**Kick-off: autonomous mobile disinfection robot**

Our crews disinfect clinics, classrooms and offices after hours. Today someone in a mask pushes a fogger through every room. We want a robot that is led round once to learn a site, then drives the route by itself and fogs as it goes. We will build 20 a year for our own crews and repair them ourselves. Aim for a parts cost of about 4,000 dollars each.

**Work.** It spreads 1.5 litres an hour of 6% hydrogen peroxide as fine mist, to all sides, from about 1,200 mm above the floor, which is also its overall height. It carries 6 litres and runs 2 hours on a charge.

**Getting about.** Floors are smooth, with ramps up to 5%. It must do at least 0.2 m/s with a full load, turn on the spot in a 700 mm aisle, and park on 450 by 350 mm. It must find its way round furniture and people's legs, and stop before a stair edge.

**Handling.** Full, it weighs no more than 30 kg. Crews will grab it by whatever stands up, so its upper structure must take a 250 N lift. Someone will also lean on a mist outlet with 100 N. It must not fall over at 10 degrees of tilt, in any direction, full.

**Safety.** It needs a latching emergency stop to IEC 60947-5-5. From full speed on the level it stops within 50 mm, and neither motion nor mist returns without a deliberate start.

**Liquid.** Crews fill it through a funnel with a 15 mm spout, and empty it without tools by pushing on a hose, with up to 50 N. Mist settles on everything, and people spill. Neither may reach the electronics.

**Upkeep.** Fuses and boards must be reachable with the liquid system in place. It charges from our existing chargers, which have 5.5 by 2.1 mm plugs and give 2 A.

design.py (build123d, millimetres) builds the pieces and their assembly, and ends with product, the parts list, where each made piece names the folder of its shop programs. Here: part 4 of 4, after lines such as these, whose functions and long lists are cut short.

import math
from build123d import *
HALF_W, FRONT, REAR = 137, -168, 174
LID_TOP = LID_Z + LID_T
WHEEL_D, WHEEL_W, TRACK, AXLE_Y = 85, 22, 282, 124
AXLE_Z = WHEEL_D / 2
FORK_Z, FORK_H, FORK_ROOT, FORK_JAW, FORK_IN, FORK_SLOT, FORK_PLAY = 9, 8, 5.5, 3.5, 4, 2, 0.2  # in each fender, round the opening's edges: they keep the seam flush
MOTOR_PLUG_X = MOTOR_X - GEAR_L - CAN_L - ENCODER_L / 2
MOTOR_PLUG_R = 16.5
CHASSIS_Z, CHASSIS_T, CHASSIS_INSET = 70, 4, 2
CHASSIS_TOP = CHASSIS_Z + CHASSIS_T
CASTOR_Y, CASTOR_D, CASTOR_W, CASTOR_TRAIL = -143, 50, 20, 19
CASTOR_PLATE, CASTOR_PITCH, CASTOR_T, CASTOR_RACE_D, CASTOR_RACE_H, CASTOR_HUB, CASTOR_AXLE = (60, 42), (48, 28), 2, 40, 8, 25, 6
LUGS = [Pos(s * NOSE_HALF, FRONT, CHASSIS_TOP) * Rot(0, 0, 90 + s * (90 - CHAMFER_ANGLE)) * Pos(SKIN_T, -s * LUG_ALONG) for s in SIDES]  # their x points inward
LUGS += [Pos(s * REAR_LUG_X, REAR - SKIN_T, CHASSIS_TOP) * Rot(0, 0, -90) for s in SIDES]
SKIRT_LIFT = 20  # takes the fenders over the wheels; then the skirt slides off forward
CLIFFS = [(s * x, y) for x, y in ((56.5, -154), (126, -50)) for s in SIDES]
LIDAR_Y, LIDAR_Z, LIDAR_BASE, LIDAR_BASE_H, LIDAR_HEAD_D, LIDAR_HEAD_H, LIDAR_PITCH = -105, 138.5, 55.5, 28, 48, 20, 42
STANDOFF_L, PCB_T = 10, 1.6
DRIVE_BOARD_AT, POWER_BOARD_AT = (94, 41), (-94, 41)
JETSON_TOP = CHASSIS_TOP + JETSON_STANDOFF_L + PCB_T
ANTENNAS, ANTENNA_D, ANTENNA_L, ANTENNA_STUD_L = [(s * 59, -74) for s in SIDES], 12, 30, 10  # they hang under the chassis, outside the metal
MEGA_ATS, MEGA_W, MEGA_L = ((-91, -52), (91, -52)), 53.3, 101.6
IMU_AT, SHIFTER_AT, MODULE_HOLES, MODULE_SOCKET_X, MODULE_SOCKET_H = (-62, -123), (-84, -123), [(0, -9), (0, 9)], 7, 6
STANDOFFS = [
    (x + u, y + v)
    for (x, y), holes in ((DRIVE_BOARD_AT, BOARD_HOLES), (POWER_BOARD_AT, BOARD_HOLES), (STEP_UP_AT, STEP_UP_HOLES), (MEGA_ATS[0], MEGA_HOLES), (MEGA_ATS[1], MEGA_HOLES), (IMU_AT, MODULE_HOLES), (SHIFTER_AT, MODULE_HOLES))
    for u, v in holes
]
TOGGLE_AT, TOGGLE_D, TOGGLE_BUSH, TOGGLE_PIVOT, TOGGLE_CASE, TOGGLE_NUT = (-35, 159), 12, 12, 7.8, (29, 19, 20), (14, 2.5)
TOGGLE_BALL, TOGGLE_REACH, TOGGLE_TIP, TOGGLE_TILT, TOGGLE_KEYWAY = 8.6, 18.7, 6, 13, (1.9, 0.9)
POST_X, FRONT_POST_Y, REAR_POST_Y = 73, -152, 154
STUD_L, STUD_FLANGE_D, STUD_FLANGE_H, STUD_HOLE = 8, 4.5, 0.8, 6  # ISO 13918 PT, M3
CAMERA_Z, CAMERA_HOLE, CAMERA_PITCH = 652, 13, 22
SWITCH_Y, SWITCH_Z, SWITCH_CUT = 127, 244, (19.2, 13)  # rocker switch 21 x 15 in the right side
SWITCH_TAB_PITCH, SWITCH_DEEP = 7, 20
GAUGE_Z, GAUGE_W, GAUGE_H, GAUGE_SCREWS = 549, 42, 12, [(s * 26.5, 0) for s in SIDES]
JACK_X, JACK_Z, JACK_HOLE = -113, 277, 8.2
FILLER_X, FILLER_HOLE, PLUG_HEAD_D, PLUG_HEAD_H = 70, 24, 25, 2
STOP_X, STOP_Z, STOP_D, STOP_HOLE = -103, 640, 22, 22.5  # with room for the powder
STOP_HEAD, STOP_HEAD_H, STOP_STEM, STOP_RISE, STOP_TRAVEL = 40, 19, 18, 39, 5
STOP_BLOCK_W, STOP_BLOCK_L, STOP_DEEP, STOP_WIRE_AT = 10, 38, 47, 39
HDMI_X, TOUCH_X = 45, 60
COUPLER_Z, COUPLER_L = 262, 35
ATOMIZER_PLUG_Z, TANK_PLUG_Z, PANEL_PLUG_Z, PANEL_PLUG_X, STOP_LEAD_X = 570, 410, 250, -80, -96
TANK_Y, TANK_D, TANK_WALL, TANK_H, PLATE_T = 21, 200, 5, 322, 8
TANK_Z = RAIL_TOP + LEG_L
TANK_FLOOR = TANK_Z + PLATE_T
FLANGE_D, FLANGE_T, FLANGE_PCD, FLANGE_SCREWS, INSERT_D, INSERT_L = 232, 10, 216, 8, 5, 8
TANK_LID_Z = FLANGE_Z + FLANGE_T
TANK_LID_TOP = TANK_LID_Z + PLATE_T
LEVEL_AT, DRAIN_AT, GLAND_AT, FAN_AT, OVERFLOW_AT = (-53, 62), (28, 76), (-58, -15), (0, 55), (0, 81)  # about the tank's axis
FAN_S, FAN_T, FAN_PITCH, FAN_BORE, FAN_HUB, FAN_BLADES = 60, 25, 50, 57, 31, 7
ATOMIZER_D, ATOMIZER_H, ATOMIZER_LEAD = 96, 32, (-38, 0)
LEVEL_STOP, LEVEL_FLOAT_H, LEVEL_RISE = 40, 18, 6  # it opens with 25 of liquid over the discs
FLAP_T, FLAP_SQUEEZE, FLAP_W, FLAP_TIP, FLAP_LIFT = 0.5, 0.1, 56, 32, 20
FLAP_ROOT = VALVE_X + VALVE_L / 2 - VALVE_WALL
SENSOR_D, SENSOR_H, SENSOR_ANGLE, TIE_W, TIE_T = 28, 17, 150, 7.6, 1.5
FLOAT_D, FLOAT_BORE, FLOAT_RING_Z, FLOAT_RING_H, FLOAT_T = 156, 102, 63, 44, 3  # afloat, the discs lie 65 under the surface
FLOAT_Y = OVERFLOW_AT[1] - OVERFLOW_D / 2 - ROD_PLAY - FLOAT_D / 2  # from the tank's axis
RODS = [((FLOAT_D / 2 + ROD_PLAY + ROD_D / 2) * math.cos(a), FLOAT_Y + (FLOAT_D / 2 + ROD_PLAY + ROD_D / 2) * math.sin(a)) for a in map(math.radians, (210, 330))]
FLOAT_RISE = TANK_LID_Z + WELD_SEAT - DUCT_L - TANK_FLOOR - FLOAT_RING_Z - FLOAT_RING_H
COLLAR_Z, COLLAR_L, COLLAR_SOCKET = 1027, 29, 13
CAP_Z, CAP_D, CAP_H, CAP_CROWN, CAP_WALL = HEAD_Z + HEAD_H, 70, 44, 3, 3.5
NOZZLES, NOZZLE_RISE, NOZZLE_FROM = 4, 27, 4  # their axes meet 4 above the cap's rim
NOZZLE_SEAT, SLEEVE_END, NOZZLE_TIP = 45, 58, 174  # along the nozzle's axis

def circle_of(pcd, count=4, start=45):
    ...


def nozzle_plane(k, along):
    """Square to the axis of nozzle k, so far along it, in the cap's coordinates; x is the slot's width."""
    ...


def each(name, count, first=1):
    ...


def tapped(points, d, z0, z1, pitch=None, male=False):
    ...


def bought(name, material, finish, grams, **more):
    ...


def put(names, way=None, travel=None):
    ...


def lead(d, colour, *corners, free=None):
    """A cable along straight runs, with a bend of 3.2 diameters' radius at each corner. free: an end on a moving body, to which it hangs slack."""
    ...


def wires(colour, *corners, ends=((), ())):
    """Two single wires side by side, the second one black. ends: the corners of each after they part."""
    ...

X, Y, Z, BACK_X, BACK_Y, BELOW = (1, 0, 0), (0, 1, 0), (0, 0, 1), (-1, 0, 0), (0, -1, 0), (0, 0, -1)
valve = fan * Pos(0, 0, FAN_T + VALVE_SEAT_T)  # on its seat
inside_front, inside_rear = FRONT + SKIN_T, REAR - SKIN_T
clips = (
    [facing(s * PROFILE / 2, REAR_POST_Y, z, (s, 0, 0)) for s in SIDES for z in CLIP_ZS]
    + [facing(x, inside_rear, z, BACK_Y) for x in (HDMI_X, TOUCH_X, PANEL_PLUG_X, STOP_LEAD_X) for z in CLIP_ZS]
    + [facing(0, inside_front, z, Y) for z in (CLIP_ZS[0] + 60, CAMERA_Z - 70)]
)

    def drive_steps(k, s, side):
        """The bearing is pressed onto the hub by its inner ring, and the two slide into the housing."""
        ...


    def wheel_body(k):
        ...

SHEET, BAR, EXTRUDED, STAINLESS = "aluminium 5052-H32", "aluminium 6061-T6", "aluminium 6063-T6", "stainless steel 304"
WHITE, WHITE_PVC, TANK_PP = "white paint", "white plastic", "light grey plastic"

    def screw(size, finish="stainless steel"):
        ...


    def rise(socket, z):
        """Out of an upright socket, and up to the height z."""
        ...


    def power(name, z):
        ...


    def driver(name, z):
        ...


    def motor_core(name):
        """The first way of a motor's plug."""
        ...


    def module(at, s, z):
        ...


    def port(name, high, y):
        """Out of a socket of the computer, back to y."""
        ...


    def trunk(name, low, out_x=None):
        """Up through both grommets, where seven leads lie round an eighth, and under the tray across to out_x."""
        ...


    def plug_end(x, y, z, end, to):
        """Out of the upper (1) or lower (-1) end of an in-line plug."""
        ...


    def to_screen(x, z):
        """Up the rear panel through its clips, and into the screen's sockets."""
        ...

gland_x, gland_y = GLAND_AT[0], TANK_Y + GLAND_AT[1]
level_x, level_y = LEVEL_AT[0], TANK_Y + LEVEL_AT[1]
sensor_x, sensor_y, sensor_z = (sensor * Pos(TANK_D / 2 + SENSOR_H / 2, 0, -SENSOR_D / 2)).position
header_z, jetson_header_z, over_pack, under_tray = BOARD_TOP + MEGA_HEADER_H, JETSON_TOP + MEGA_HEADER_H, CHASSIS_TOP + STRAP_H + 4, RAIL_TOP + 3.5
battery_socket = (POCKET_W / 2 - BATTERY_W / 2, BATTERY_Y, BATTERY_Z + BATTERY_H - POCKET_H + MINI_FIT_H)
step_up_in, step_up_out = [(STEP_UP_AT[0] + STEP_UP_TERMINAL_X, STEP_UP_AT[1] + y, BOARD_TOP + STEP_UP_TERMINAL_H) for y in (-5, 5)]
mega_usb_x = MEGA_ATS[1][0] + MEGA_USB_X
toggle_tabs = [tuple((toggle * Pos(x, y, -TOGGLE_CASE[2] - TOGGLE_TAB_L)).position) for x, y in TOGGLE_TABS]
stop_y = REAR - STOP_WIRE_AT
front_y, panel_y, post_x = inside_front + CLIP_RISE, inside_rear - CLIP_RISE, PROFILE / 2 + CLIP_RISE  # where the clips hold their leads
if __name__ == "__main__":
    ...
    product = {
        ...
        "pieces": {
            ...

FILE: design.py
            **{name: bought("weld stud M3 x 8, ISO 13918 PT, aluminium", SHEET, "aluminium", 0.2, threads=tapped([(0, 0)], 3, STUD_FLANGE_H, STUD_L, male=True)) for name in ("Panel stud", "Lid stud")},
            **{name: bought("flange nut M3, stainless", STAINLESS, "stainless steel", 0.8, threads=tapped([(0, 0)], 3, 0, 4)) for name in ("Panel nut", "Lid nut")},
            "Castor nut": {"bought": "CLINCH M6"},
            "Skirt nut": {"bought": "CLINCH M4"},
            "Shell nut": {"bought": "CLINCH M3"},
            # Screws and standoffs that go into metal are set with medium thread locker; none is used in or near plastics
            "Castor screw": screw("ISO7380 M6x12"),
            "Set screw": screw("ISO4026 M4x12"),
            "Fender screw": screw("TAPPING 2.9x9.5"),
            "Fan screw": screw("ISO7045 M4x40"),
            "Deck screw": screw("ISO4762 M4x12"),
            "Camera screw": screw("ISO7045 M2x6", WHITE),
            "Shell screw": screw("ISO7380 M3x8", WHITE),
            "Tank lid screw": screw("ISO7380 M4x16"),
            "Floor screw": screw("ISO7380 M5x8"),
            "Cross rail screw": screw("ISO7380 M5x25"),
            "Rail screw": screw("ISO7380 M5x30"),
            **{name: screw("ISO7380 M3x6") for name in ("Board screw", "Lidar screw", "Lidar bracket screw", "Cliff sensor screw")},
            **{name: screw("ISO7380 M3x10") for name in ("Motor screw", "Wheel screw", "Splash wall screw", "Valve screw")},
            **{name: screw("ISO7380 M4x8") for name in ("Cap screw", "Strap screw", "Hatch screw", "Hanger screw")},
            **{name: screw("ISO4762 M4x40") for name in ("Bracket screw", "Housing screw")},
            **{name: screw("ISO7380 M4x12") for name in ("Spacer screw", "Skirt screw", "Stub screw")},
            **{name: screw("ISO7380 M2.5x6") for name in ("Display screw", "Computer screw")},
            **{name: screw("ISO7380 M5x16") for name in ("Post screw", "Skid screw", "Tank screw", "Top plate screw")},
        },
        "bodies": {
            "frame": ["Chassis-1"],
            "left wheel": wheel_body(1),
            "right wheel": wheel_body(2),
            "castor fork": ["Castor fork-1"],
            "castor wheel": ["Castor wheel-1"],
            "lidar head": ["Lidar head-1"],
            "fan rotor": ["Fan rotor-1"],
            "float": ["Float-1", "Atomizer-1"],
            "level float": ["Level switch float-1"],
            "rocker": ["Switch rocker-1"],
            "stop head": ["Emergency stop head-1"],
            "push lever": ["Push switch lever-1"],
            "filler plug": ["Filler plug-1", "Plug O-ring-1"],
        },
        "joins": [
            *[[f"Bearing inner ring-{k}", f"Wheel hub-{k}", "press"] for k in (1, 2)],
            *[[name, "Chassis-1", "press"] for name in each("Castor nut", 4)],
            *[[name, "Tank flange-1", "press"] for name in each("Tank insert", FLANGE_SCREWS)],  # set hot
            *[[name, f"{side} splash wall-1", "press"] for name, side in zip(each("Splash wall insert", 4), ("Left", "Left", "Right", "Right"))],  # set hot
            *[[nut, lug, "press"] for nut, lug in zip(each("Skirt nut", 4), each("Skirt lug", 4))],
            *[[name, "Cabinet floor-1", "press"] for name in each("Shell nut", 4)],
            # Hot-gas welds
            *[[name, "Tank wall-1", "weld"] for name in ("Tank bottom-1", "Tank flange-1")],
            *[[name, "Tank lid-1", "weld"] for name in ("Riser-1", "Inlet pipe-1", "Air duct-1", "Baffle-1")],
            *[[name, "Tank bottom-1", "weld"] for name in [*each("Guide rod", len(RODS)), "Overflow pipe-1"]],
            # Spot welds, and capacitor-discharge stud welds
            *[[lug, wall, "weld"] for lug, wall in zip(each("Skirt lug", 4), ["Skirt-1"] * 2 + ["Skirt back-1"] * 2)],
            *[[name, "Rear panel-1", "weld"] for name in each("Panel stud", 4)],
            *[[name, "Lid-1", "weld"] for name in each("Lid stud", 6)],
            # Solvent cement in the PVC sockets, epoxy at the tray, the cap and the nozzles
            ["Downpipe-1", "Drip tray-1", "glue"],
            ["Mast tube-1", "Mast foot-1", "glue"],
            ["Mast collar-1", "Mast tube-1", "glue"],
            ["Head hub-1", "Mast collar-1", "glue"],
            ["Nozzle cap-1", "Head hub-1", "glue"],
            *[[name, "Nozzle cap-1", "glue"] for name in each("Nozzle", NOZZLES)],
            ["Switch housing-1", "Shell-1", "snap"],
            *[[grommet, plate, "snap"] for grommet, plate in (("Motor grommet-1", "Chassis-1"), ("Motor grommet-2", "Chassis-1"), ("Deck grommet-1", "Deck-1"), ("Floor grommet-1", "Cabinet floor-1"))],
            *[[grommet, plate, "snap"] for grommet, plate in (("Chassis tube grommet-1", "Chassis-1"), ("Deck tube grommet-1", "Deck-1"), ("Tube grommet-1", "Cabinet floor-1"), ("Tube grommet-2", "Drip tray-1"))],
            # Hose clips, the collets of the push-in ends, the duckbill's stretched sleeve, and the two straps
            *[[hose, end, "clamp"] for hose, ends in (("Mist hose-1", ["Riser-1", "Outlet stub-1"]), ("Filler hose-1", ["Inlet pipe-1", "Filler neck-1"])) for end in ends],
            *[[clip, f"{hose}-1", "clamp"] for hose in ("Mist hose", "Filler hose") for clip in each(f"{hose} clip", 2)],
            *[["Drain tube-1", name, "press"] for name in ("Drain fitting-1", "Drain coupling-1")],
            ["Duckbill-1", "Overflow pipe-1", "clamp"],
            *[["Sensor tie-1", name, "tie"] for name in ("Tank wall-1", "Full sensor-1")],
            ["Battery band-1", "Battery-1", "tie"],
            # Self-adhesive
            *[[name, "Deck-1", "glue"] for name in ("Lidar seal-1", "Deck seal-1")],
            *[[name, wall, "glue"] for name, wall in (("Atomizer plug-1", "Post-3"), ("Tank plug-1", "Post-3"), ("Panel plug-1", "Rear panel-1"))],
            ["Battery pad-1", "Battery hatch-1", "glue"],
            ["Camera coupler-1", "Shell-1", "glue"],
            *[[name, wall, "glue"] for name, wall in zip(each("Cable clip", len(clips)), ["Post-3"] * 4 + ["Rear panel-1"] * 8 + ["Shell-1"] * 2)],
            # It lies in the float's basket by its weight
            ["Atomizer-1", "Float-1", "rests"],
        ],
        "joints": [
            {"name": "left wheel", "type": "hinge", "on": "frame", "moves": "left wheel", "at": [TRACK / 2, AXLE_Y, AXLE_Z], "axis": X},
            {"name": "right wheel", "type": "hinge", "on": "frame", "moves": "right wheel", "at": [-TRACK / 2, AXLE_Y, AXLE_Z], "axis": X},
            {"name": "castor swivel", "type": "hinge", "on": "frame", "moves": "castor fork", "at": [0, CASTOR_Y, CHASSIS_Z - CASTOR_RACE_H], "axis": Z},
            {"name": "castor wheel", "type": "hinge", "on": "castor fork", "moves": "castor wheel", "at": [0, CASTOR_Y + CASTOR_TRAIL, CASTOR_D / 2], "axis": X},
            {"name": "lidar", "type": "hinge", "on": "frame", "moves": "lidar head", "at": [0, LIDAR_Y, LIDAR_Z + LIDAR_BASE_H], "axis": Z},
            {"name": "fan", "type": "hinge", "on": "frame", "moves": "fan rotor", "at": [FAN_AT[0], TANK_Y + FAN_AT[1], TANK_LID_TOP + FAN_T / 2], "axis": Z},
            # Both floats can also turn a little about their axes
            {"name": "float", "type": "slide", "on": "frame", "moves": "float", "at": [0, TANK_Y + FLOAT_Y, TANK_FLOOR + FLOAT_RING_Z], "axis": Z, "range": [0, FLOAT_RISE], "holds_by": "load"},
            {"name": "level", "type": "slide", "on": "frame", "moves": "level float", "at": [level_x, level_y, TANK_FLOOR + LEVEL_STOP], "axis": Z, "range": [0, LEVEL_RISE], "holds_by": "load"},
            {"name": "stop switch", "type": "hinge", "on": "frame", "moves": "rocker", "at": [-HALF_W - 1, SWITCH_Y, SWITCH_Z], "axis": BELOW, "range": [0, 20], "holds_by": ["Switch rocker-1", "Switch housing-1"]},
            {"name": "emergency stop", "type": "slide", "on": "frame", "moves": "stop head", "at": [STOP_X, REAR + STOP_RISE, STOP_Z], "axis": BACK_Y, "range": [0, STOP_TRAVEL], "holds_by": ["Emergency stop head-1", "Emergency stop body-1"]},
            {"name": "push switch", "type": "hinge", "on": "frame", "moves": "push lever", "at": [*TOGGLE_AT, CHASSIS_TOP - TOGGLE_PIVOT], "axis": BACK_Y, "range": [0, 2 * TOGGLE_TILT], "holds_by": ["Push switch lever-1", "Push switch body-1"]},
            # The plug sticks in the neck by its O-ring
            {"name": "filler", "type": "slide", "on": "frame", "moves": "filler plug", "at": [FILLER_X, 0, LID_TOP], "axis": Z, "range": [0, 30], "loose": True},
        ],
        "limbs": [
            {"name": "flap", "of": "Valve flap-1", "box": [[FLAP_TIP - 1, -FLAP_W / 2 - 0.5, -1], [FLAP_ROOT - 2, FLAP_W / 2 + 0.5, 2]], "at": list((valve * Pos(FLAP_ROOT - 2, 0, FLAP_T)).position), "axis": Y, "range": [0, FLAP_LIFT]},
        ],
        "stops": [
            {"joint": "float", "at": 0, "between": ["Float-1", "Tank bottom-1"]},
            {"joint": "float", "at": FLOAT_RISE, "between": ["Float-1", "Air duct-1"]},
            {"joint": "level", "at": 0, "between": ["Level switch float-1", "Level switch stem-1"]},
            {"joint": "level", "at": LEVEL_RISE, "between": ["Level switch float-1", "Level switch stem-1"]},
        ],
        "drives": [
            {"joint": "left wheel", "by": ["Gearbox-1", "Motor shaft-1"], "rated": 1.5, "peak": 3.5, "speed": 360, "brake": False},
            {"joint": "right wheel", "by": ["Gearbox-2", "Motor shaft-2"], "rated": 1.5, "peak": 3.5, "speed": 360, "brake": False},
            {"joint": "lidar", "by": ["Lidar base-1", "Lidar head-1"], "rated": 0.005, "peak": 0.01, "speed": 3600},
            {"joint": "fan", "by": ["Fan frame-1", "Fan rotor-1"], "rated": 0.002, "peak": 0.004, "speed": 27000},
        ],
        "rolls": {"along": BACK_Y, "wheels": [["left wheel", "Tyre-1"], ["right wheel", "Tyre-2"], ["castor wheel", "Castor wheel-1"]]},
        "tools": [{"on": "Tank bottom-1", "at": [0, TANK_Y, TANK_FLOOR + 110], "payload_kg": 6}],
        "carries": [{"on": ["Tank bottom-1"], "newtons": 60}],

        # Supply, all from the battery, whose own board protects the cells and limits each output. One keyed plug brings it to the power board, where no two plugs are alike:
        #   5.1 V 4 A: a MOSFET on the power board, then the computer (4.85 V at 3.3 A), and through it screen, both microcontrollers, lidar, camera, inertial unit and encoders.
        #   12 V 8 A: blade fuse 7.5 A, one pole of the stop relay (8 A DC), drive board. The rocker carries only coils, fan and level sensing, 0.3 A, behind a resettable fuse.
        #   24 V 6 A: blade fuse 7.5 A, the stop relay's other pole, the mist relay (16 A DC), inrush limiter, step-up converter, 34 V 3 A to the atomizer.
        #     While the rocker is on, the gauge shows this rail and microcontroller 1 measures it: at 20% of charge the mist ends and the robot returns, and at 5% the computer shuts down.
        #   Charge socket, 2 A: a diode and a resettable fuse, so that its pin is dead without the charger. A plug in it opens its break contact, which locks out the stop relay and tells microcontroller 1.
        # Each wheel motor has a 5 A MOSFET bridge and a resettable fuse on the drive board. Microcontroller 2 holds it to 2.9 A by its shunt, and counts the encoder, which shares the motor's plug.
        # There are no holding brakes: the bridges short the motors, and with the 12 V off the rest contacts of a relay on the drive board do. The push switch parts each motor from both.
        # When the stop relay drops, its rest contact lays the drives' rail on a braking resistor, so that the rolling motors can't hold that relay or the latch.
        # Microcontroller 2 feeds and reads the four cliff sensors. When one loses the floor or its lead, it shorts the motors at once, and lets the robot only back along the way it came.
        # Microcontroller 1 switches the mist, which a dry tank locks out after 5 s, and by an output of its own the fan, which runs on for 30 s to clear the mast.
        # It sounds the buzzer when the full sensor answers: the tank is filled with the rocker on and the emergency stop pressed, or on charge, so the drives are dead.
        # The emergency stop's contact feeds the fan and both relay coils, and so cuts drives and mist. The stop relay holds itself, and after any stop comes on only by a start on the screen.
        # The rocker is the main switch: it drops the stop relay at once, while microcontroller 1 holds the 5 V until the computer has shut down.
        # Commands come by touch screen, Wi-Fi or the Bluetooth joystick. Drives and mist stop after 0.5 s without word from the computer, or when the inertial unit shows 4.5 degrees of tilt, just before a skid lands.
        # The plugs on the boards and units are not drawn (those at the computer are angled), nor is the slack: 200 in the battery's lead, 100 in those of motors and switches
        "cables": [
            lead(7, "red", *rise(battery_socket, 153), *power("battery", 153)[::-1]),  # eight wires of 0.8 mm2 in a sleeve
            lead(4, "red", *power("computer", 122), (-85, -68, 116), *port("5 V", 5.5, -68)[::-1]),  # two of 1 mm2
            lead(4, "red", *power("drives", 120), (-92, 136, 134), (DRIVE_BOARD_AT[0], 136, 134), *driver("12 V", 120)[::-1]),
            lead(4, "red", *power("step-up", 113), (-71, 95, 113), *rise(step_up_in, 113)[::-1]),
            lead(4.5, "grey", *rise((MOTOR_PLUG_X, AXLE_Y, AXLE_Z + MOTOR_PLUG_R), 102), (80, 100, 112), *driver("left motor", 112)[::-1]),
            lead(4.5, "grey", *rise((-MOTOR_PLUG_X, AXLE_Y, AXLE_Z + MOTOR_PLUG_R), 96), (40, 142, 96), (108, 98, 108), *driver("right motor", 108)[::-1]),
            # One core of each motor's lead goes by the push switch
            lead(1.8, "red", *rise(motor_core("left motor"), 120), (66, 110, 126), (40, 141, 126), (-20, 141, 126), *rise(toggle_tabs[2], 126)[::-1]),
            lead(1.8, "red", *rise(toggle_tabs[3], 110), (-30, 132, 110), *rise((MOTOR_PLUG_X, AXLE_Y + 5, AXLE_Z + MOTOR_PLUG_R), 110)[::-1]),
            lead(1.8, "red", *rise(motor_core("right motor"), 116), (102, 110, 120), (60, 150, 122), (30, 168, 122), (-20, 168, 122), *rise(toggle_tabs[0], 122)[::-1]),
            lead(1.8, "red", *rise(toggle_tabs[1], 116), (-28, 122, 116), *rise((-MOTOR_PLUG_X, AXLE_Y - 5, AXLE_Z + MOTOR_PLUG_R), 108)[::-1]),
            *[
                lead(2.5, "blue", *rise((x, y, CHASSIS_TOP + PCB_T + MODULE_SOCKET_H), z), *way, *rise((MEGA_ATS[1][0] - 24.1, pin, header_z), z)[::-1])
                for (x, y), (z, way, pin) in zip(CLIFFS, ((110, [], -80), (119, [], -76), (110, [], -68), (124, [(-60, -92, 124)], -72)))
            ],
            lead(3, "blue", *rise((MEGA_ATS[0][0], MEGA_ATS[0][1] + 44.5, header_z), 106), *power("control", 106)[::-1]),
            lead(3, "blue", *rise((MEGA_ATS[0][0] - 24.1, -19, header_z), 112), (-122, 10, 112), *power("sense", 112)[::-1]),
            lead(3.4, "blue", *rise((MEGA_ATS[1][0] - 14, MEGA_ATS[1][1] + 44.5, header_z), 108), *driver("control", 108)[::-1]),
            # I2C: at 3.3 V to the inertial unit and the level shifter, and from there with 5 V to microcontroller 1
            lead(2.5, "blue", *rise((-46.5, -140, jetson_header_z), 108), *module(IMU_AT, 1, 108)[::-1]),
            lead(2.5, "blue", *rise((-46.5, -108, jetson_header_z), 112), *module(SHIFTER_AT, 1, 112)[::-1]),
            lead(2.5, "blue", *module(SHIFTER_AT, -1, 106), *rise((MEGA_ATS[0][0] - 24.1, -24, header_z), 106)[::-1]),
            lead(3.5, "black", *port("USB 2", 5, -70), (52, -70, 92), (55, -125, 91), (mega_usb_x, -125, 91), (mega_usb_x, MEGA_ATS[1][1] - MEGA_L / 2 - 4, 91)),
            lead(3, "black", *port("USB 1", 5, -64.6), (0, -64.6, LIDAR_Z + 7), (0, LIDAR_Y + LIDAR_BASE / 2 + 3, LIDAR_Z + 7)),
            *[lead(1.4, "black", *rise((x, y, CHASSIS_Z + ANTENNA_STUD_L), 104), *rise((math.copysign(32, x), -118, JETSON_TOP + 8), 104)[::-1]) for x, y in ANTENNAS],
            # Across the slot: camera (with slack under the tray), the screen's two leads, switch, rear panel, emergency stop, tank and atomizer
            lead(4, "black", *port("USB 1", 12.4, -70), (-14, -70, over_pack), *trunk("camera", over_pack), (40, -10, under_tray), (-40, -90, under_tray), (0, -135, under_tray), *rise((0, front_y, COUPLER_Z), 245)[::-1]),
            lead(3.5, "black", *port("USB 2", 12.4, -70), (14, -70, over_pack), *trunk("touch", over_pack, TOUCH_X), *to_screen(TOUCH_X, under_tray)),
            lead(4.5, "black", *port("HDMI", 8.4, -68.5), (-24, -68.5, 151), (-24, -30, 151), (45, 20, 151), (45, 69, 151), *trunk("HDMI", 151, HDMI_X), *to_screen(HDMI_X, under_tray)),
            *wires(
                "red", *power("switch", 152), (-106, 62, 152), *trunk("switch", 152, -98), (-98, 150, under_tray), (-98, 150, SWITCH_Z),
                ends=[[(x, SWITCH_Y + y, SWITCH_Z) for x in (near, SWITCH_DEEP - HALF_W)] for near, y in ((-97, 0), (-99, SWITCH_TAB_PITCH))],
            ),
            lead(4, "red", *power("panel", over_pack), (-69, 67, over_pack), *trunk("panel", over_pack, -52), (-52, 140, under_tray), *plug_end(PANEL_PLUG_X, panel_y, PANEL_PLUG_Z, -1, under_tray)[::-1]),
            lead(
                3, "yellow", *power("stop", 110), (-60, 86, 151), *trunk("stop", 151), (19, 86, under_tray), (19, 124, under_tray + 4), (-40, 124, under_tray + 4),
                *plug_end(PANEL_PLUG_X + 6, panel_y, PANEL_PLUG_Z, -1, under_tray + 4)[::-1],
            ),
            lead(4, "yellow", *power("tank", 116), (-85, 82, over_pack), *trunk("tank", over_pack), (-34, 103, under_tray), *plug_end(-post_x, REAR_POST_Y, TANK_PLUG_Z, -1, under_tray)[::-1]),
            lead(
                4.5, "black", *rise(step_up_out, over_pack), (-39, 100, over_pack), *trunk("atomizer", over_pack, 36), (36, 130, under_tray),
                *plug_end(post_x, REAR_POST_Y, ATOMIZER_PLUG_Z, -1, under_tray)[::-1],
            ),
            # From the in-line plugs: the atomizer (its contacts unlatch to pass the gland), fan, full sensor, level switch, charge socket, gauge and emergency stop; and the camera's own lead
            lead(
                4.5, "black", *plug_end(post_x, REAR_POST_Y, ATOMIZER_PLUG_Z, 1, 650), (post_x, 115, 650), (gland_x, gland_y, 650), (gland_x, gland_y, TANK_LID_Z - 15),
                free=["float", [ATOMIZER_LEAD[0], TANK_Y + FLOAT_Y + ATOMIZER_LEAD[1], TANK_FLOOR + FLOAT_T + ATOMIZER_H + 8], BELOW],
            ),
            *wires("red", *plug_end(-post_x, REAR_POST_Y, TANK_PLUG_Z, 1, TANK_LID_TOP + 12), (-post_x, TANK_Y + FAN_AT[1] + FAN_S / 2, TANK_LID_TOP + 12)),
            lead(3, "black", *plug_end(-post_x, REAR_POST_Y - 4, TANK_PLUG_Z, 1, 450), (-70, 120, 450), *rise((sensor_x, sensor_y, sensor_z), 450)[::-1]),
            *wires("yellow", *plug_end(-post_x, REAR_POST_Y + 4, TANK_PLUG_Z, 1, 438), (level_x, REAR_POST_Y + 4, 438), (level_x, 135, 438), (level_x, 135, 234), *rise((level_x, level_y, TANK_Z - 7), 234)[::-1]),
            *wires("red", *plug_end(PANEL_PLUG_X - 4, panel_y, PANEL_PLUG_Z, 1, JACK_Z), (PANEL_PLUG_X - 4, 150, JACK_Z), (JACK_X, 150, JACK_Z), (JACK_X, REAR - 13, JACK_Z)),
            *wires("red", *plug_end(PANEL_PLUG_X, panel_y, PANEL_PLUG_Z, 1, GAUGE_Z), (-30, panel_y, GAUGE_Z)),
            lead(1.5, "blue", *plug_end(PANEL_PLUG_X + 4, panel_y, PANEL_PLUG_Z, 1, JACK_Z + 3), (PANEL_PLUG_X + 4, 146, JACK_Z + 3), (JACK_X - 1, 146, JACK_Z + 2.5), (JACK_X - 1, REAR - 13, JACK_Z + 2.5)),
            *wires(
                "yellow", *plug_end(PANEL_PLUG_X - 7.5, panel_y, PANEL_PLUG_Z, 1, 290), (STOP_LEAD_X, panel_y, 310), (STOP_LEAD_X, panel_y, 570), (STOP_LEAD_X, stop_y, 595),
                ends=[
                    rise((STOP_X, stop_y, STOP_Z - STOP_BLOCK_L / 2), 610)[::-1],
                    [(STOP_LEAD_X + 4, stop_y, STOP_Z + 28), *rise((STOP_X, stop_y, STOP_Z + STOP_BLOCK_L / 2), STOP_Z + 28)[::-1]],
                ],
            ),
            lead(4, "black", (0, front_y, COUPLER_Z + COUPLER_L), (0, front_y, CAMERA_Z - 56), (0, inside_front + 15, CAMERA_Z - 30), (0, inside_front + 15, CAMERA_Z - 10)),
        ],
        "order": [
            put("Chassis-1"),
            put(each("Castor nut", 4), Z, 15),
            put([*each("Motor grommet", 2), "Chassis tube grommet-1"], Z, 15),
            put(["Castor plate-1", "Castor fork-1", "Castor wheel-1"], BELOW, 20),
            put(each("Castor screw", 4), BELOW, 18),
            put(each("Skid", 2), BELOW, 20),
            put(each("Skid screw", 2), Z, 25),
            put(each("Antenna", 2), BELOW, 30),
            put(each("Antenna nut", 2), Z, 20),
            {**put(["Push switch body-1", "Push switch lever-1"]), "path": [[0, 0, 16], [2, 0, 0], [0, 0, 25]]},
            put("Push switch nut-1", BELOW, 35),
            put(each("Cliff sensor", len(CLIFFS)), Z, 20),
            put(each("Cliff sensor screw", len(CLIFFS)), Z, 20),
            put(each("Battery strap", 2), Z, 90),
            put(each("Strap screw", 4), Z, 90),
            put(each("Standoff", len(STANDOFFS)) + each("Computer standoff", 4), Z, 90),
            put(["Drive board-1", "Power board-1", "Computer-1", "Microcontroller-1", "Microcontroller-2", "Inertial unit-1", "Level shifter-1", "Step-up converter-1"], Z, 80),
            put(each("Board screw", len(STANDOFFS)) + each("Computer screw", 4), Z, 80),
            put(each("Deck spacer", 4), Z, 90),
            put(each("Spacer screw", 4), BELOW, 80),
            {"group": "deck", "steps": [
                put("Lidar bracket-1"),
                put(["Lidar base-1", "Lidar head-1"], Z, 30),
                put(each("Lidar screw", 4), BELOW, 15),
                {"group": "deck plate", "steps": [put("Deck-1"), put(["Lidar seal-1", "Deck seal-1"], BELOW, 15)]},
                put("@deck plate", Z, 35),
                put(each("Lidar bracket screw", 4), BELOW, 35),
                put(["Deck grommet-1", "Deck tube grommet-1"], Z, 15),
            ]},
            put("@deck", Z, 40),
            put(each("Deck screw", 4), Z, 30),
            {"group": "frame", "steps": [
                put("Cross rail-1"),
                put("Slot nut-1", X, 95),
                put(each("Side rail", 2), BACK_Y, 20),
                put(each("Rail screw", 2, 3), Y, 40),
                put([f"Slot nut-{k}" for k in (3, 5, 6, 8)], BACK_Y, 270),
                put([f"Slot nut-{k}" for k in (2, 4, 7, 9)], BACK_Y, 80),
                put(each("Post", 2), BACK_Y, 20),
                put(each("Rail screw", 2), BACK_Y, 40),
                put("Post-3", Y, 20),
                put("Cross rail screw-1", Y, 35),
                put([*each("Cable clip", 2), "Atomizer plug-1"], X, 15),
                put([*each("Cable clip", 2, 3), "Tank plug-1"], BACK_X, 15),
                {"group": "floor", "steps": [put("Cabinet floor-1"), put(each("Shell nut", 2), BACK_X, 15), put(each("Shell nut", 2, 3), X, 15)]},
                put("@floor", BELOW, 160),
                put(each("Floor washer", 4), BELOW, 130),
                put(each("Floor screw", 4), BELOW, 130),
                put(["Floor grommet-1", "Tube grommet-1"], Z, 30),
                put(each("Tank leg", 4), Z, 20),
            ]},
            put("@frame", Z, 120),
            put(each("Post screw", 3), BELOW, 80),
            {"group": "tray", "steps": [put("Drip tray-1"), put("Downpipe-1", BELOW, 20), put("Tube grommet-2", Z, 30)]},
            put("@tray", Z, 640),
            {"group": "tank", "steps": [
                put("Tank bottom-1"),
                put("Overflow pipe-1", Z, 210),
                put(each("Guide rod", len(RODS)), Z, 20),
                put("Tank wall-1", Z, 330),
                put("Tank flange-1", Z, 20),
                put(each("Tank insert", FLANGE_SCREWS), Z, 15),
                put(["Level switch stem-1", "Level switch float-1"], Z, 330),
                put("Level switch nut-1", BELOW, 20),
                put(["Drain fitting-1", "Duckbill-1"], BELOW, 20),
                put("Full sensor-1", circle_of(2, 1, SENSOR_ANGLE)[0] + (0,), 20),
                {**put("Sensor tie-1"), "in_place": "tied"},
            ]},
            put("@tank", Z, 660),
            # The tube hangs from its fitting as the tank comes down, and is led through its grommets with the skirt off; the coupling is pushed on in view, under the chassis
            {**put("Drain tube-1"), "in_place": "threaded"},
            {"group": "drain coupling", "steps": [put("Drain hanger-1"), put("Drain coupling-1", BELOW, 20), put("Drain coupling nut-1", Z, 30)]},
            put("@drain coupling", BELOW, 30),
            put(each("Hanger screw", 2), BELOW, 30),
            put(each("Tank screw", 4), Z, 470),
            put("Float-1", Z, 460),
            put("Atomizer-1", Z, 460),
            put("Tank gasket-1", Z, 150),
            {"group": "tank lid", "steps": [
                put("Tank lid-1"),
                put(["Riser-1", "Inlet pipe-1"], Z, 20),
                put("Air duct-1", BELOW, 20),
                put("Baffle-1", BELOW, 60),
                put("Cable gland-1", Z, 20),
                put(["Fan frame-1", "Fan rotor-1"], Z, 150),
                put("Valve seat-1", Z, 150),
                put(each("Fan screw", 4), Z, 150),
                put("Valve flap-1", Z, 30),
                put("Valve cover-1", Z, 30),
                put(each("Valve screw", 4), Z, 40),
            ]},
            put("@tank lid", Z, 200),
            put(each("Tank lid screw", FLANGE_SCREWS), Z, 160),
            # With the hoses pulled off, the tank's lid comes out sideways under the top plate
            put(["Mist hose-1", "Filler hose-1"], Z, 120),
            put(["Mist hose clip-1", "Filler hose clip-1"], Z, 120),
            put(["Mist hose clip-2", "Filler hose clip-2"], Z, 30),
            {"group": "top plate", "steps": [
                put("Outlet stub-1"),
                put("Mast O-ring-1", Z, 12),
                put("Top plate-1", BELOW, 45),
                put(each("Stub screw", 4), BELOW, 45),
            ]},
            put("@top plate", Z, 40),
            put(each("Top plate screw", 3), Z, 40),
            put("Filler neck-1", Z, 80),
            put("Filler washer-1", Z, 40),
            {"group": "rear panel", "steps": [
                put("Rear panel-1"),
                put(each("Panel stud", 4), BACK_Y, 15),
                put(["Screen-1", "Battery gauge-1"], BACK_Y, 15),
                put(each("Display screw", 6), Y, 15),
                put("Charge socket-1", Y, 20),
                put("Charge socket nut-1", BACK_Y, 20),
                put(["Emergency stop body-1", "Emergency stop head-1"], Y, 20),
                put("Emergency stop nut-1", BACK_Y, 20),
                put("Emergency stop contacts-1", BACK_Y, 20),
                put([*each("Cable clip", 8, 5), "Panel plug-1"], BACK_Y, 15),
            ]},
            put("@rear panel", Y, 30),
            put(each("Panel nut", 4), BACK_Y, 20),
            {"group": "hood", "steps": [
                put("Lid-1"),
                put(each("Lid stud", 6), BELOW, 15),
                put("Shell-1", BELOW, 20),
                put(each("Lid nut", 6), BELOW, 20),
                put("Camera-1", Y, 20),
                put(each("Camera screw", 4), BACK_Y, 15),
                put(["Camera coupler-1", *each("Cable clip", 2, 13)], Y, 15),
            ]},
            # For service the mast is unscrewed, and the hood lifted by 80 to pull the plugs of camera and switch, and then taken off
            put("@hood", Z, 550),
            put(each("Shell screw", 2), X, 15),
            put(each("Shell screw", 2, 3), BACK_X, 15),
            put(["Switch housing-1", "Switch rocker-1"], BACK_X, 30),
            # The foot is screwed tight first, so that the mast is cemented with its nozzles on the diagonals
            put("Mast foot-1", Z, 35),
            {"group": "mast", "steps": [
                put("Mast tube-1"),
                put("Mast collar-1", Z, 20),
                put("Head hub-1", Z, 20),
                put("Nozzle cap-1", Z, 20),
                *[put(f"Nozzle-{k + 1}", nozzle_plane(k, 0).z_dir, 25) for k in range(NOZZLES)],
            ]},
            put("@mast", Z, 35),
            {"group": "filler plug", "steps": [put("Filler plug-1"), put("Plug O-ring-1", BELOW, 12)]},
            put("@filler plug", Z, 25),
            # The robot is built on a stand; drives and battery go in from below, and come out the same way
            *[step for k, s, side in ((1, 1, "left"), (2, -1, "right")) for step in drive_steps(k, s, side)],
            put(each("Bracket screw", 8), BELOW, 60),
            put("Battery-1", BELOW, 100),
            {**put("Battery band-1"), "in_place": "tied"},
            {"group": "hatch", "steps": [put("Battery hatch-1"), put("Battery pad-1", Z, 15)]},
            put("@hatch", BELOW, 30),
            put(each("Hatch screw", 4), BELOW, 30),
            # With the skirt off (two screws), and for the rear boards a splash wall (two more), fuses, plugs, boards and lidar are reached from the side, with an angled key
            *[
                step for k, s, side in ((1, 1, "Left"), (3, -1, "Right"))
                for step in ({"group": f"{side} wall", "steps": [put(f"{side} splash wall-1"), put(each("Splash wall insert", 2, k), BELOW, 15)]}, put(f"@{side} wall", (s, 0, 0), 60))
            ],
            put(each("Splash wall screw", 4), BELOW, 30),
            *[{"group": f"lug {k}", "steps": [put(f"Skirt lug-{k}"), put(f"Skirt nut-{k}", Z, 20)]} for k in range(1, len(LUGS) + 1)],
            {"group": "skirt", "steps": [
                put("Skirt-1"),
                *[put(f"@lug {k}", BELOW, 30) for k in (1, 2)],
                {**put("Fender-1"), "path": [[0, FORK_JAW + 1, 0], [20, 0, 0]]},
                put(each("Fender screw", 3), BACK_X, 20),
                {**put("Fender-2"), "path": [[0, FORK_JAW + 1, 0], [-20, 0, 0]]},
                put(each("Fender screw", 3, 4), X, 20),
            ]},
            {"group": "skirt back", "steps": [put("Skirt back-1"), *[put(f"@lug {k}", BELOW, 30) for k in (3, 4)]]},
            {**put("@skirt back"), "path": [[0, 0, 6], [0, 40, 0]]},
            {**put("@skirt"), "path": [[0, 0, SKIRT_LIFT], [0, FRONT - REAR - 10, 0]]},
            put(each("Skirt screw", len(LUGS)), BELOW, 30),
        ],
        "show": [
            {"move": {"stop switch": 20, "float": 120, "level": LEVEL_RISE, "lidar": 720}, "seconds": 1},
            {"move": {"roll": 600, "lidar": 2880, "fan": 3600, "flap": FLAP_LIFT, "float": 100}, "seconds": 2.5},
            {"move": {"castor swivel": 180, "lidar": 3600, "fan": 4800}, "seconds": 0.7},
            {"move": {"roll": 0, "lidar": 5400, "fan": 7800, "float": 80}, "seconds": 2},
        ],
        "spec": {
            "size": [None, None, 1200],
            "grams": 17000,
            "volts": 24,
            "watts": 150,
            "run_hours": 2,
            "loads": [  # a hand leans on a nozzle; the full robot is lifted by its mast
                {"on": "Nozzle-1", "newtons": 100, "way": BELOW, "at": [round(v, 1) for v in nozzle_plane(0, NOZZLE_TIP - 10).origin + Vector(0, 0, CAP_Z)]},
                {"on": "Mast tube-1", "newtons": 250, "way": Z, "at": [0, 0, COLLAR_Z - 100]},
            ],
            "flows": [
                {"of": "air", "bar": 0.0004, "in": [FAN_AT[0], TANK_Y + FAN_AT[1], TANK_LID_Z], "out": [round(v, 1) for v in nozzle_plane(k, NOZZLE_TIP - 4).origin + Vector(0, 0, CAP_Z)], "bore": 7} for k in range(NOZZLES)
            ],
        },
    }
